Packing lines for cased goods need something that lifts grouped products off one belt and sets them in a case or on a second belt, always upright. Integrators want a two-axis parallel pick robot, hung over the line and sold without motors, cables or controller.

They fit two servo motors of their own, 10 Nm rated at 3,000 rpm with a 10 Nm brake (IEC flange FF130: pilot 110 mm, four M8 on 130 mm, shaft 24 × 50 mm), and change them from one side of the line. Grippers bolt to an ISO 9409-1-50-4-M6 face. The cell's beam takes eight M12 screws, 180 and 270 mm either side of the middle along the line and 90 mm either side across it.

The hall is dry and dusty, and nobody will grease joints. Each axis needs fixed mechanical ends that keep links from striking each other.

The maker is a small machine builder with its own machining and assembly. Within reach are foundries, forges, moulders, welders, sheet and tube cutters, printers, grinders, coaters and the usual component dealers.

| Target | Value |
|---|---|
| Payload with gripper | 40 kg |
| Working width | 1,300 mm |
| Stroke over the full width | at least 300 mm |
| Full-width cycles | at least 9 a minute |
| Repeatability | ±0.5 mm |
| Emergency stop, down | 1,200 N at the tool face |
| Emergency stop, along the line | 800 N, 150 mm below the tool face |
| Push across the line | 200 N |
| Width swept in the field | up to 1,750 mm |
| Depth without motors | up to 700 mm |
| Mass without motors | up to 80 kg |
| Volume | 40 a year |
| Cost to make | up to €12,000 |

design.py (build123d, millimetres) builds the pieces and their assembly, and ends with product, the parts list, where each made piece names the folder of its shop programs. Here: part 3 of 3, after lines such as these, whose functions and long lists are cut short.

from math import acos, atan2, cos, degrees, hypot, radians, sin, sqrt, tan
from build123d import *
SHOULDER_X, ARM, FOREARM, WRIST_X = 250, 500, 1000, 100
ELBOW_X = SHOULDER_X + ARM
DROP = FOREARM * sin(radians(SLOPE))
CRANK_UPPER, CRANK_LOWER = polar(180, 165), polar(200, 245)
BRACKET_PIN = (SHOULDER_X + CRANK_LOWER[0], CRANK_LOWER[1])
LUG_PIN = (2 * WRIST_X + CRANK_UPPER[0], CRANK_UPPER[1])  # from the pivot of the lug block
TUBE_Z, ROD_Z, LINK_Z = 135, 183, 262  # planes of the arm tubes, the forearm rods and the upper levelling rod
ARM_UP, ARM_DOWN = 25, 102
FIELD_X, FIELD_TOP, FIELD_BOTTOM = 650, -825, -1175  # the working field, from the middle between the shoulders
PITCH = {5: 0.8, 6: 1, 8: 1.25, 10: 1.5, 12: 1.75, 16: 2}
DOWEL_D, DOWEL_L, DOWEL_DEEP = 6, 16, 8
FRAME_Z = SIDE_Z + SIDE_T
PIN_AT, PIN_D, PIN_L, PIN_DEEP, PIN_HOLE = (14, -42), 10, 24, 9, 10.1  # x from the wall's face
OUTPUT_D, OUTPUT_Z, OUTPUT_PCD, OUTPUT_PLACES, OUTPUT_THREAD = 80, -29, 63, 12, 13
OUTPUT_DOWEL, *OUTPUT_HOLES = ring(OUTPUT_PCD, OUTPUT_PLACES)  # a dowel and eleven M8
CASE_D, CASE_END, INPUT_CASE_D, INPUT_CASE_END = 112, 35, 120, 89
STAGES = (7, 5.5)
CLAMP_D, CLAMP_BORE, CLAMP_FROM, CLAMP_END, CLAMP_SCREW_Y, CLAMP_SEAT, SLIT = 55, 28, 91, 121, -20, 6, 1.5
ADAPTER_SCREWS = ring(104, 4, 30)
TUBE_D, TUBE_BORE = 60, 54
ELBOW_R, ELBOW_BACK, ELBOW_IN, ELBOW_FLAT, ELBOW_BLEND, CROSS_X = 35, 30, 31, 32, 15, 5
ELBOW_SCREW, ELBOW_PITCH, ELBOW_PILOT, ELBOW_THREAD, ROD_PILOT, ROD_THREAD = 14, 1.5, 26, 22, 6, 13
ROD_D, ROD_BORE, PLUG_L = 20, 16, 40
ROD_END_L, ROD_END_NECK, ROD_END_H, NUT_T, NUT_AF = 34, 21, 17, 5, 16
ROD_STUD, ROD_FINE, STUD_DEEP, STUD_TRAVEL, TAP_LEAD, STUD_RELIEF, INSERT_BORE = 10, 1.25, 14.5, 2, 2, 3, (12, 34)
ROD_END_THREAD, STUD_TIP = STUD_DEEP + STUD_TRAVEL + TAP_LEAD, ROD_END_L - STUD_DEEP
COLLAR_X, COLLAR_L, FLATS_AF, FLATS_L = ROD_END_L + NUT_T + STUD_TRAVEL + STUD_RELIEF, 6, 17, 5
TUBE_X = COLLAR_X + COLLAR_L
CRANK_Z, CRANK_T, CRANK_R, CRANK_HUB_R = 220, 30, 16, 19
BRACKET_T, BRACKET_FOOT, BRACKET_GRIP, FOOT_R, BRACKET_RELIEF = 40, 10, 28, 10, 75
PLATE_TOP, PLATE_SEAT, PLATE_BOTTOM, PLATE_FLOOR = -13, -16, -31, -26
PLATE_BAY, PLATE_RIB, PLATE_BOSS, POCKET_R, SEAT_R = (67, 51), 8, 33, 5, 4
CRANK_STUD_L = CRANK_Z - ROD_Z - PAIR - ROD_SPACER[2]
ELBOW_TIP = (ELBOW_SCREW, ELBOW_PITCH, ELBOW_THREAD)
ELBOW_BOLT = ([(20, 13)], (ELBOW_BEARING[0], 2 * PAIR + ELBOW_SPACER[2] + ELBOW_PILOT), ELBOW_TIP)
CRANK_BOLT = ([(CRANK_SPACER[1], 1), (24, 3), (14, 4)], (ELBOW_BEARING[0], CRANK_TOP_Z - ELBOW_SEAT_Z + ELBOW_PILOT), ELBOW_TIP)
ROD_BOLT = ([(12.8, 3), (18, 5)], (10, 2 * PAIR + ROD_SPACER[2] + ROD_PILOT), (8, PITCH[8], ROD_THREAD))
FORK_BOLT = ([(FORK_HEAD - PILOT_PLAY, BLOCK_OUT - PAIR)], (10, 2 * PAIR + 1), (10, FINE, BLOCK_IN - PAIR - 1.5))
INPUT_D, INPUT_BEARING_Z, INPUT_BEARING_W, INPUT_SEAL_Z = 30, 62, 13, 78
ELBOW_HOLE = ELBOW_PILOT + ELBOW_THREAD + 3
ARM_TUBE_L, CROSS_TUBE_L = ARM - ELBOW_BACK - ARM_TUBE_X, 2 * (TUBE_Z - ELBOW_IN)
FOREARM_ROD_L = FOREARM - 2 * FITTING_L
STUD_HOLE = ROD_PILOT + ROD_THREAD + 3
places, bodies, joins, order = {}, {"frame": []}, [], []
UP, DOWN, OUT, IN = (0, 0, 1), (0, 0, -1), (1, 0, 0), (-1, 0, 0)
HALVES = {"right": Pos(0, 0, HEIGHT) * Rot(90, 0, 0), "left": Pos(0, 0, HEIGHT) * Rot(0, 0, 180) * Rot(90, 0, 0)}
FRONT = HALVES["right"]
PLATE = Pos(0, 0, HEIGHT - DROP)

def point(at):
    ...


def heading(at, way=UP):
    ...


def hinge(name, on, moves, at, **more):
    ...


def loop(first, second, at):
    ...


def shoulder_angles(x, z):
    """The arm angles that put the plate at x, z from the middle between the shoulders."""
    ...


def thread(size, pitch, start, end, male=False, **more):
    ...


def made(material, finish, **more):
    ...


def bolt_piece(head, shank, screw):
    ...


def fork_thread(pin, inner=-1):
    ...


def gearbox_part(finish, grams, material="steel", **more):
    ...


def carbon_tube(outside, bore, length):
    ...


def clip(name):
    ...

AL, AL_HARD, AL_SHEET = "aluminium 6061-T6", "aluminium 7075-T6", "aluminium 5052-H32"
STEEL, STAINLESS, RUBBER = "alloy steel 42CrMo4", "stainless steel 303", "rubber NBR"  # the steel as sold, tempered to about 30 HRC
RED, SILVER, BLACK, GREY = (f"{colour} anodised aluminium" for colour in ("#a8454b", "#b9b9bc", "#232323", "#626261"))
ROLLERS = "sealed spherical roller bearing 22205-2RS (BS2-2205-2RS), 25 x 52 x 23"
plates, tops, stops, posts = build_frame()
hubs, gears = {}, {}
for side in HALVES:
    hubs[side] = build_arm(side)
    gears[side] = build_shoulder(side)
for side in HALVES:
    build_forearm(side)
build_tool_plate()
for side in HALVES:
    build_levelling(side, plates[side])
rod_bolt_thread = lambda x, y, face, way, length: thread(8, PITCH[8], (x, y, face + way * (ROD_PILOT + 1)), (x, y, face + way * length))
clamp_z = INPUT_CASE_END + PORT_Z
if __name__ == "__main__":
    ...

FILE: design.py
    made_pieces = {
        "Side plate": made(AL, RED), "Cross wall": made(AL, RED), "Top plate": made(AL, RED), "Tool plate": made(AL, RED),
        "Stop post": made(AL, RED), "Lower stop": made(AL, RED), "Opposite lower stop": made(AL, RED),
        "Bearing housing": made(AL, RED), "Motor adapter": made(AL, SILVER),
        "Rating plate": made(AL_SHEET, BLACK), "Zero stud": made(STAINLESS, "stainless steel"),
        "Stop pad": made(RUBBER, "black rubber"),
        "Bracket": made(AL, SILVER, threads=[rod_bolt_thread(*BRACKET_PIN, BRACKET_T, -1, BRACKET_T - BRACKET_FOOT)]),
        "Reducing sleeve": made(AL_HARD, "aluminium"), "Stub axle": made(STEEL, "zinc steel"), "Cross shaft": made(STEEL, "#77776f zinc steel"),
        "Shoulder hub": made(AL_HARD, SILVER),
        "Elbow block": made(AL_HARD, SILVER, threads=[thread(*ELBOW_TIP[:2], (0, 0, ELBOW_FLAT - ELBOW_PILOT - 1), (0, 0, ELBOW_FLAT - ELBOW_HOLE))]),
        **{name: made(AL_HARD, BLACK) for name in ("Upper fitting", "Crank fitting", "Lower fitting", "Lug fitting", "Brace clamp")}, "Brace": made(AL, GREY),
        "Bell crank": made(AL_HARD, SILVER, threads=[rod_bolt_thread(*CRANK_LOWER, CRANK_T, -1, CRANK_T)]),
        "Crank stud": made(STAINLESS, "#77776f stainless steel", threads=[rod_bolt_thread(0, 0, CRANK_STUD_L, -1, STUD_HOLE)]),
        **{name: made(AL_HARD, BLACK, threads=[thread(ROD_STUD, ROD_FINE, (ROD_END_L, 0, 0), (ROD_END_L - ROD_END_THREAD, 0, 0), hand=hand)])
           for name, hand in (("Rod end", "right"), ("LH rod end", "left"))},
        **{name: made(STEEL, "#232323 zinc steel", threads=[thread(ROD_STUD, ROD_FINE, (0, 0, STUD_TIP), (0, 0, COLLAR_X - STUD_RELIEF), True, hand=hand)])
           for name, hand in (("Rod insert", "right"), ("LH rod insert", "left"))},
        "Elbow bolt": bolt_piece(*ELBOW_BOLT), "Crank bolt": bolt_piece(*CRANK_BOLT), "Rod bolt": bolt_piece(*ROD_BOLT), "Fork bolt": bolt_piece(*FORK_BOLT),
        **{name: made(STEEL, "zinc steel") for name in ("Elbow spacer", "Crank standoff", "Crank sleeve", "Crank spacer")},
        **{name: made(STAINLESS, "stainless steel") for name in ("Rod spacer", "Fork spacer")},
        "Pivot block": made(AL_HARD, SILVER, threads=[fork_thread((0, 0), 1)]),
        "Lug block": made(AL_HARD, SILVER, threads=[fork_thread((0, 0)), fork_thread(LUG_PIN)]),
    }
    bought_pieces = {
        "Gearbox housing": gearbox_part("#4a4a4a steel", 1350),
        "Gearbox input housing": gearbox_part(SILVER, 1150, "aluminium", threads=[thread(6, PITCH[6], (*p, INPUT_CASE_END), (*p, INPUT_CASE_END - 15)) for p in ADAPTER_SCREWS]),
        "Gearbox output": gearbox_part("steel", 1900, threads=[thread(8, PITCH[8], (*p, OUTPUT_Z), (*p, OUTPUT_Z + OUTPUT_THREAD)) for p in OUTPUT_HOLES]),
        "Gearbox carrier": gearbox_part("steel", 550),
        "Gearbox input": gearbox_part("#8a8a8a steel", 620, threads=[thread(6, PITCH[6], (-SLIT / 2, CLAMP_SCREW_Y, clamp_z), (-16, CLAMP_SCREW_Y, clamp_z))]),
        "Gearbox output bearing": gearbox_part("steel", 180), "Gearbox input bearing": gearbox_part("steel", 115),
        "Gearbox output seal": gearbox_part("black plastic", 25), "Gearbox input seal": gearbox_part("black plastic", 15),
        "Arm tube": carbon_tube(TUBE_D, TUBE_BORE, ARM_TUBE_L), "Cross tube": carbon_tube(TUBE_D, TUBE_BORE, CROSS_TUBE_L),
        "Forearm rod": carbon_tube(ROD_D, ROD_BORE, FOREARM_ROD_L),
        "Upper levelling rod": carbon_tube(ROD_D, ROD_BORE, ARM - 2 * TUBE_X), "Lower levelling rod": carbon_tube(ROD_D, ROD_BORE, FOREARM - 2 * TUBE_X),
        **{f"Bearing {number} {part} ring": {"bought": f"BEARING {number}"} for number in (6800, 6803, 6903) for part in ("inner", "outer")},
        **{f"Bearing 22205 {part} ring": {"bought": ROLLERS, "material": "steel", "finish": "steel", "grams": grams} for part, grams in (("inner", 50), ("outer", 170))},
        "Circlip 19": clip("spiral circlip without lugs, for DIN 472 groove 19 x 1"),
        "Circlip 26": clip("spiral circlip without lugs, for DIN 472 groove 26 x 1.2"), "Circlip 25": clip("circlip DIN 471 25 x 1.2"),
        "Circlip 30": clip("spiral circlip without lugs, for DIN 472 groove 30 x 1.2"),
        "Dowel": {"bought": f"ISO2338 {DOWEL_D}x{DOWEL_L}"}, "Shear pin": {"bought": f"ISO2338 {PIN_D}x{PIN_L}"},
        "Lock nut": {"bought": f"ISO4035 M{ROD_STUD}x{ROD_FINE}"}, "LH lock nut": {"bought": f"ISO4035 M{ROD_STUD}x{ROD_FINE} LH"},
        **{f"Plug M{size}": {"bought": f"ISO4026 M{size}x{length}", "finish": "zinc steel"} for size, length in ((6, 8), (8, 10), (12, 12), (16, 12))},
        **{name: {"bought": "ISO4762 " + name.split()[1], "finish": "blackened steel" if name.endswith("x80") else "zinc steel"} for name in places if name.startswith("Screw")},
    }

    joints, loops, couples, ends, bumpers = [], [], [], [], []
    for side, half in HALVES.items():
        shoulder, elbow, name = half * Pos(SHOULDER_X, 0, 0), half * Pos(ELBOW_X, 0, 0), f"{side} shoulder"
        gear = FRONT * Pos(SHOULDER_X if side == "right" else -SHOULDER_X, 0, FRAME_Z)
        axis = {"axis": heading(half, DOWN)}
        joints += [
            hinge(name, "frame", f"{side} arm", shoulder, range=[-ARM_UP, ARM_DOWN]),
            {**hinge(f"{side} first stage", "frame", f"{side} first stage", gear * Pos(0, 0, CASE_END)), **axis},
            {**hinge(f"{side} motor input", "frame", f"{side} input", gear * Pos(0, 0, INPUT_BEARING_Z)), **axis},
            hinge(f"{side} elbow", f"{side} arm", f"{side} forearm", elbow),
            hinge(f"{side} crank", f"{side} arm", f"{side} crank", elbow * Pos(0, 0, CRANK_Z + CRANK_T / 2)),
            hinge(f"{side} upper rod", "frame", f"{side} upper rod", half * Pos(*BRACKET_PIN, LINK_Z)),
            hinge(f"{side} lower rod", f"{side} crank", f"{side} lower rod", elbow * Pos(*CRANK_UPPER, ROD_Z))]
        loops += [loop(f"{side} upper rod", f"{side} crank", elbow * Pos(*CRANK_LOWER, LINK_Z)),
                  loop(f"{side} lower rod", "tool plate", half * Pos(LUG_PIN[0] - WRIST_X, LUG_PIN[1] - DROP, ROD_Z))]
        output, carrier, drive = gears[side][:3]
        couples += [{"follows": f"{side} first stage", "drive": name, "ratio": STAGES[1], "between": [carrier, output], "unit": True},
                    {"follows": f"{side} motor input", "drive": f"{side} first stage", "ratio": STAGES[0], "between": [drive, carrier], "unit": True}]
        for angle, blocks in ((-ARM_UP, posts[side]), (ARM_DOWN, stops[side])):
            ends.append({"joint": name, "at": angle, "between": [hubs[side][0], blocks[0][0]]})
            bumpers += [[pad, hub] for (_, pad), hub in zip(blocks, hubs[side])]
    joints.append(hinge("wrist", "right forearm", "tool plate", FRONT * Pos(WRIST_X, -DROP, 0)))
    loops.append(loop("left forearm", "tool plate", FRONT * Pos(-WRIST_X, -DROP, 0)))

    product = {
        "name": "Two-axis parallel pick robot, 1300 mm, 40 kg",
        "yearly": 40,
        "pieces": {**{name: {"folder": name.lower().replace(" ", "_"), **piece} for name, piece in made_pieces.items()}, **bought_pieces},
        "bodies": bodies, "joins": joins, "joints": joints, "loops": loops, "couples": couples, "stops": ends, "bends": bumpers, "order": order,
        # A pick-and-place cycle across the whole field: over, down, up, across, down, up, home
        "show": [{"move": shoulder_angles(x, z), "seconds": seconds} for x, z, seconds in (
            (-FIELD_X, FIELD_TOP, 0.9), (-FIELD_X, FIELD_BOTTOM, 0.7), (-FIELD_X, FIELD_TOP, 0.7), (0, FIELD_TOP, 0.7),
            (FIELD_X, FIELD_TOP, 0.7), (FIELD_X, FIELD_BOTTOM, 0.7), (FIELD_X, FIELD_TOP, 0.7), (0, -DROP, 0.9))],
        # The robot is sold bare: motors, brakes, encoders and their cables are the customer's, so it has no drives of its own.
        # With 40 kg a shoulder holds 155 Nm in the middle of the field and 245 Nm at its sides, and the cycle above stays under the
        # rated 375 Nm. The drives are limited to the 530 Nm peak, which lifts at 2 g in the middle and at 1.1 g at the sides.
        # A brake stop at 2 g there gives 735 Nm; such gearboxes bear 2.5 times their rating in an emergency stop.
        # Without the motors' brakes the arms sink until they hang straight down.
        "tools": [{"on": "Tool plate-1", "at": point(PLATE * Pos(0, 0, PLATE_BOTTOM)), "payload_kg": 40}],
        "carries": [{"on": ["Tool plate-1"], "newtons": 400}],
        "stands": False, "part_of": "guarded packing cell, whose two braked servo motors drive and hold the gearbox inputs", "mounted": list(tops.values()),
        "spec": {"grams": 70000,
                 "loads": [{"on": "Tool plate-1", "newtons": 1200, "way": list(DOWN), "at": point(PLATE * Pos(0, PLATE_BOSS, PLATE_BOTTOM))}],  # the payload at 2 g
                 "mates": [["Motor adapter-1", "PCD 130"], ["Motor adapter-2", "PCD 130"], ["Tool plate-1", "PCD 50"]]},
    }
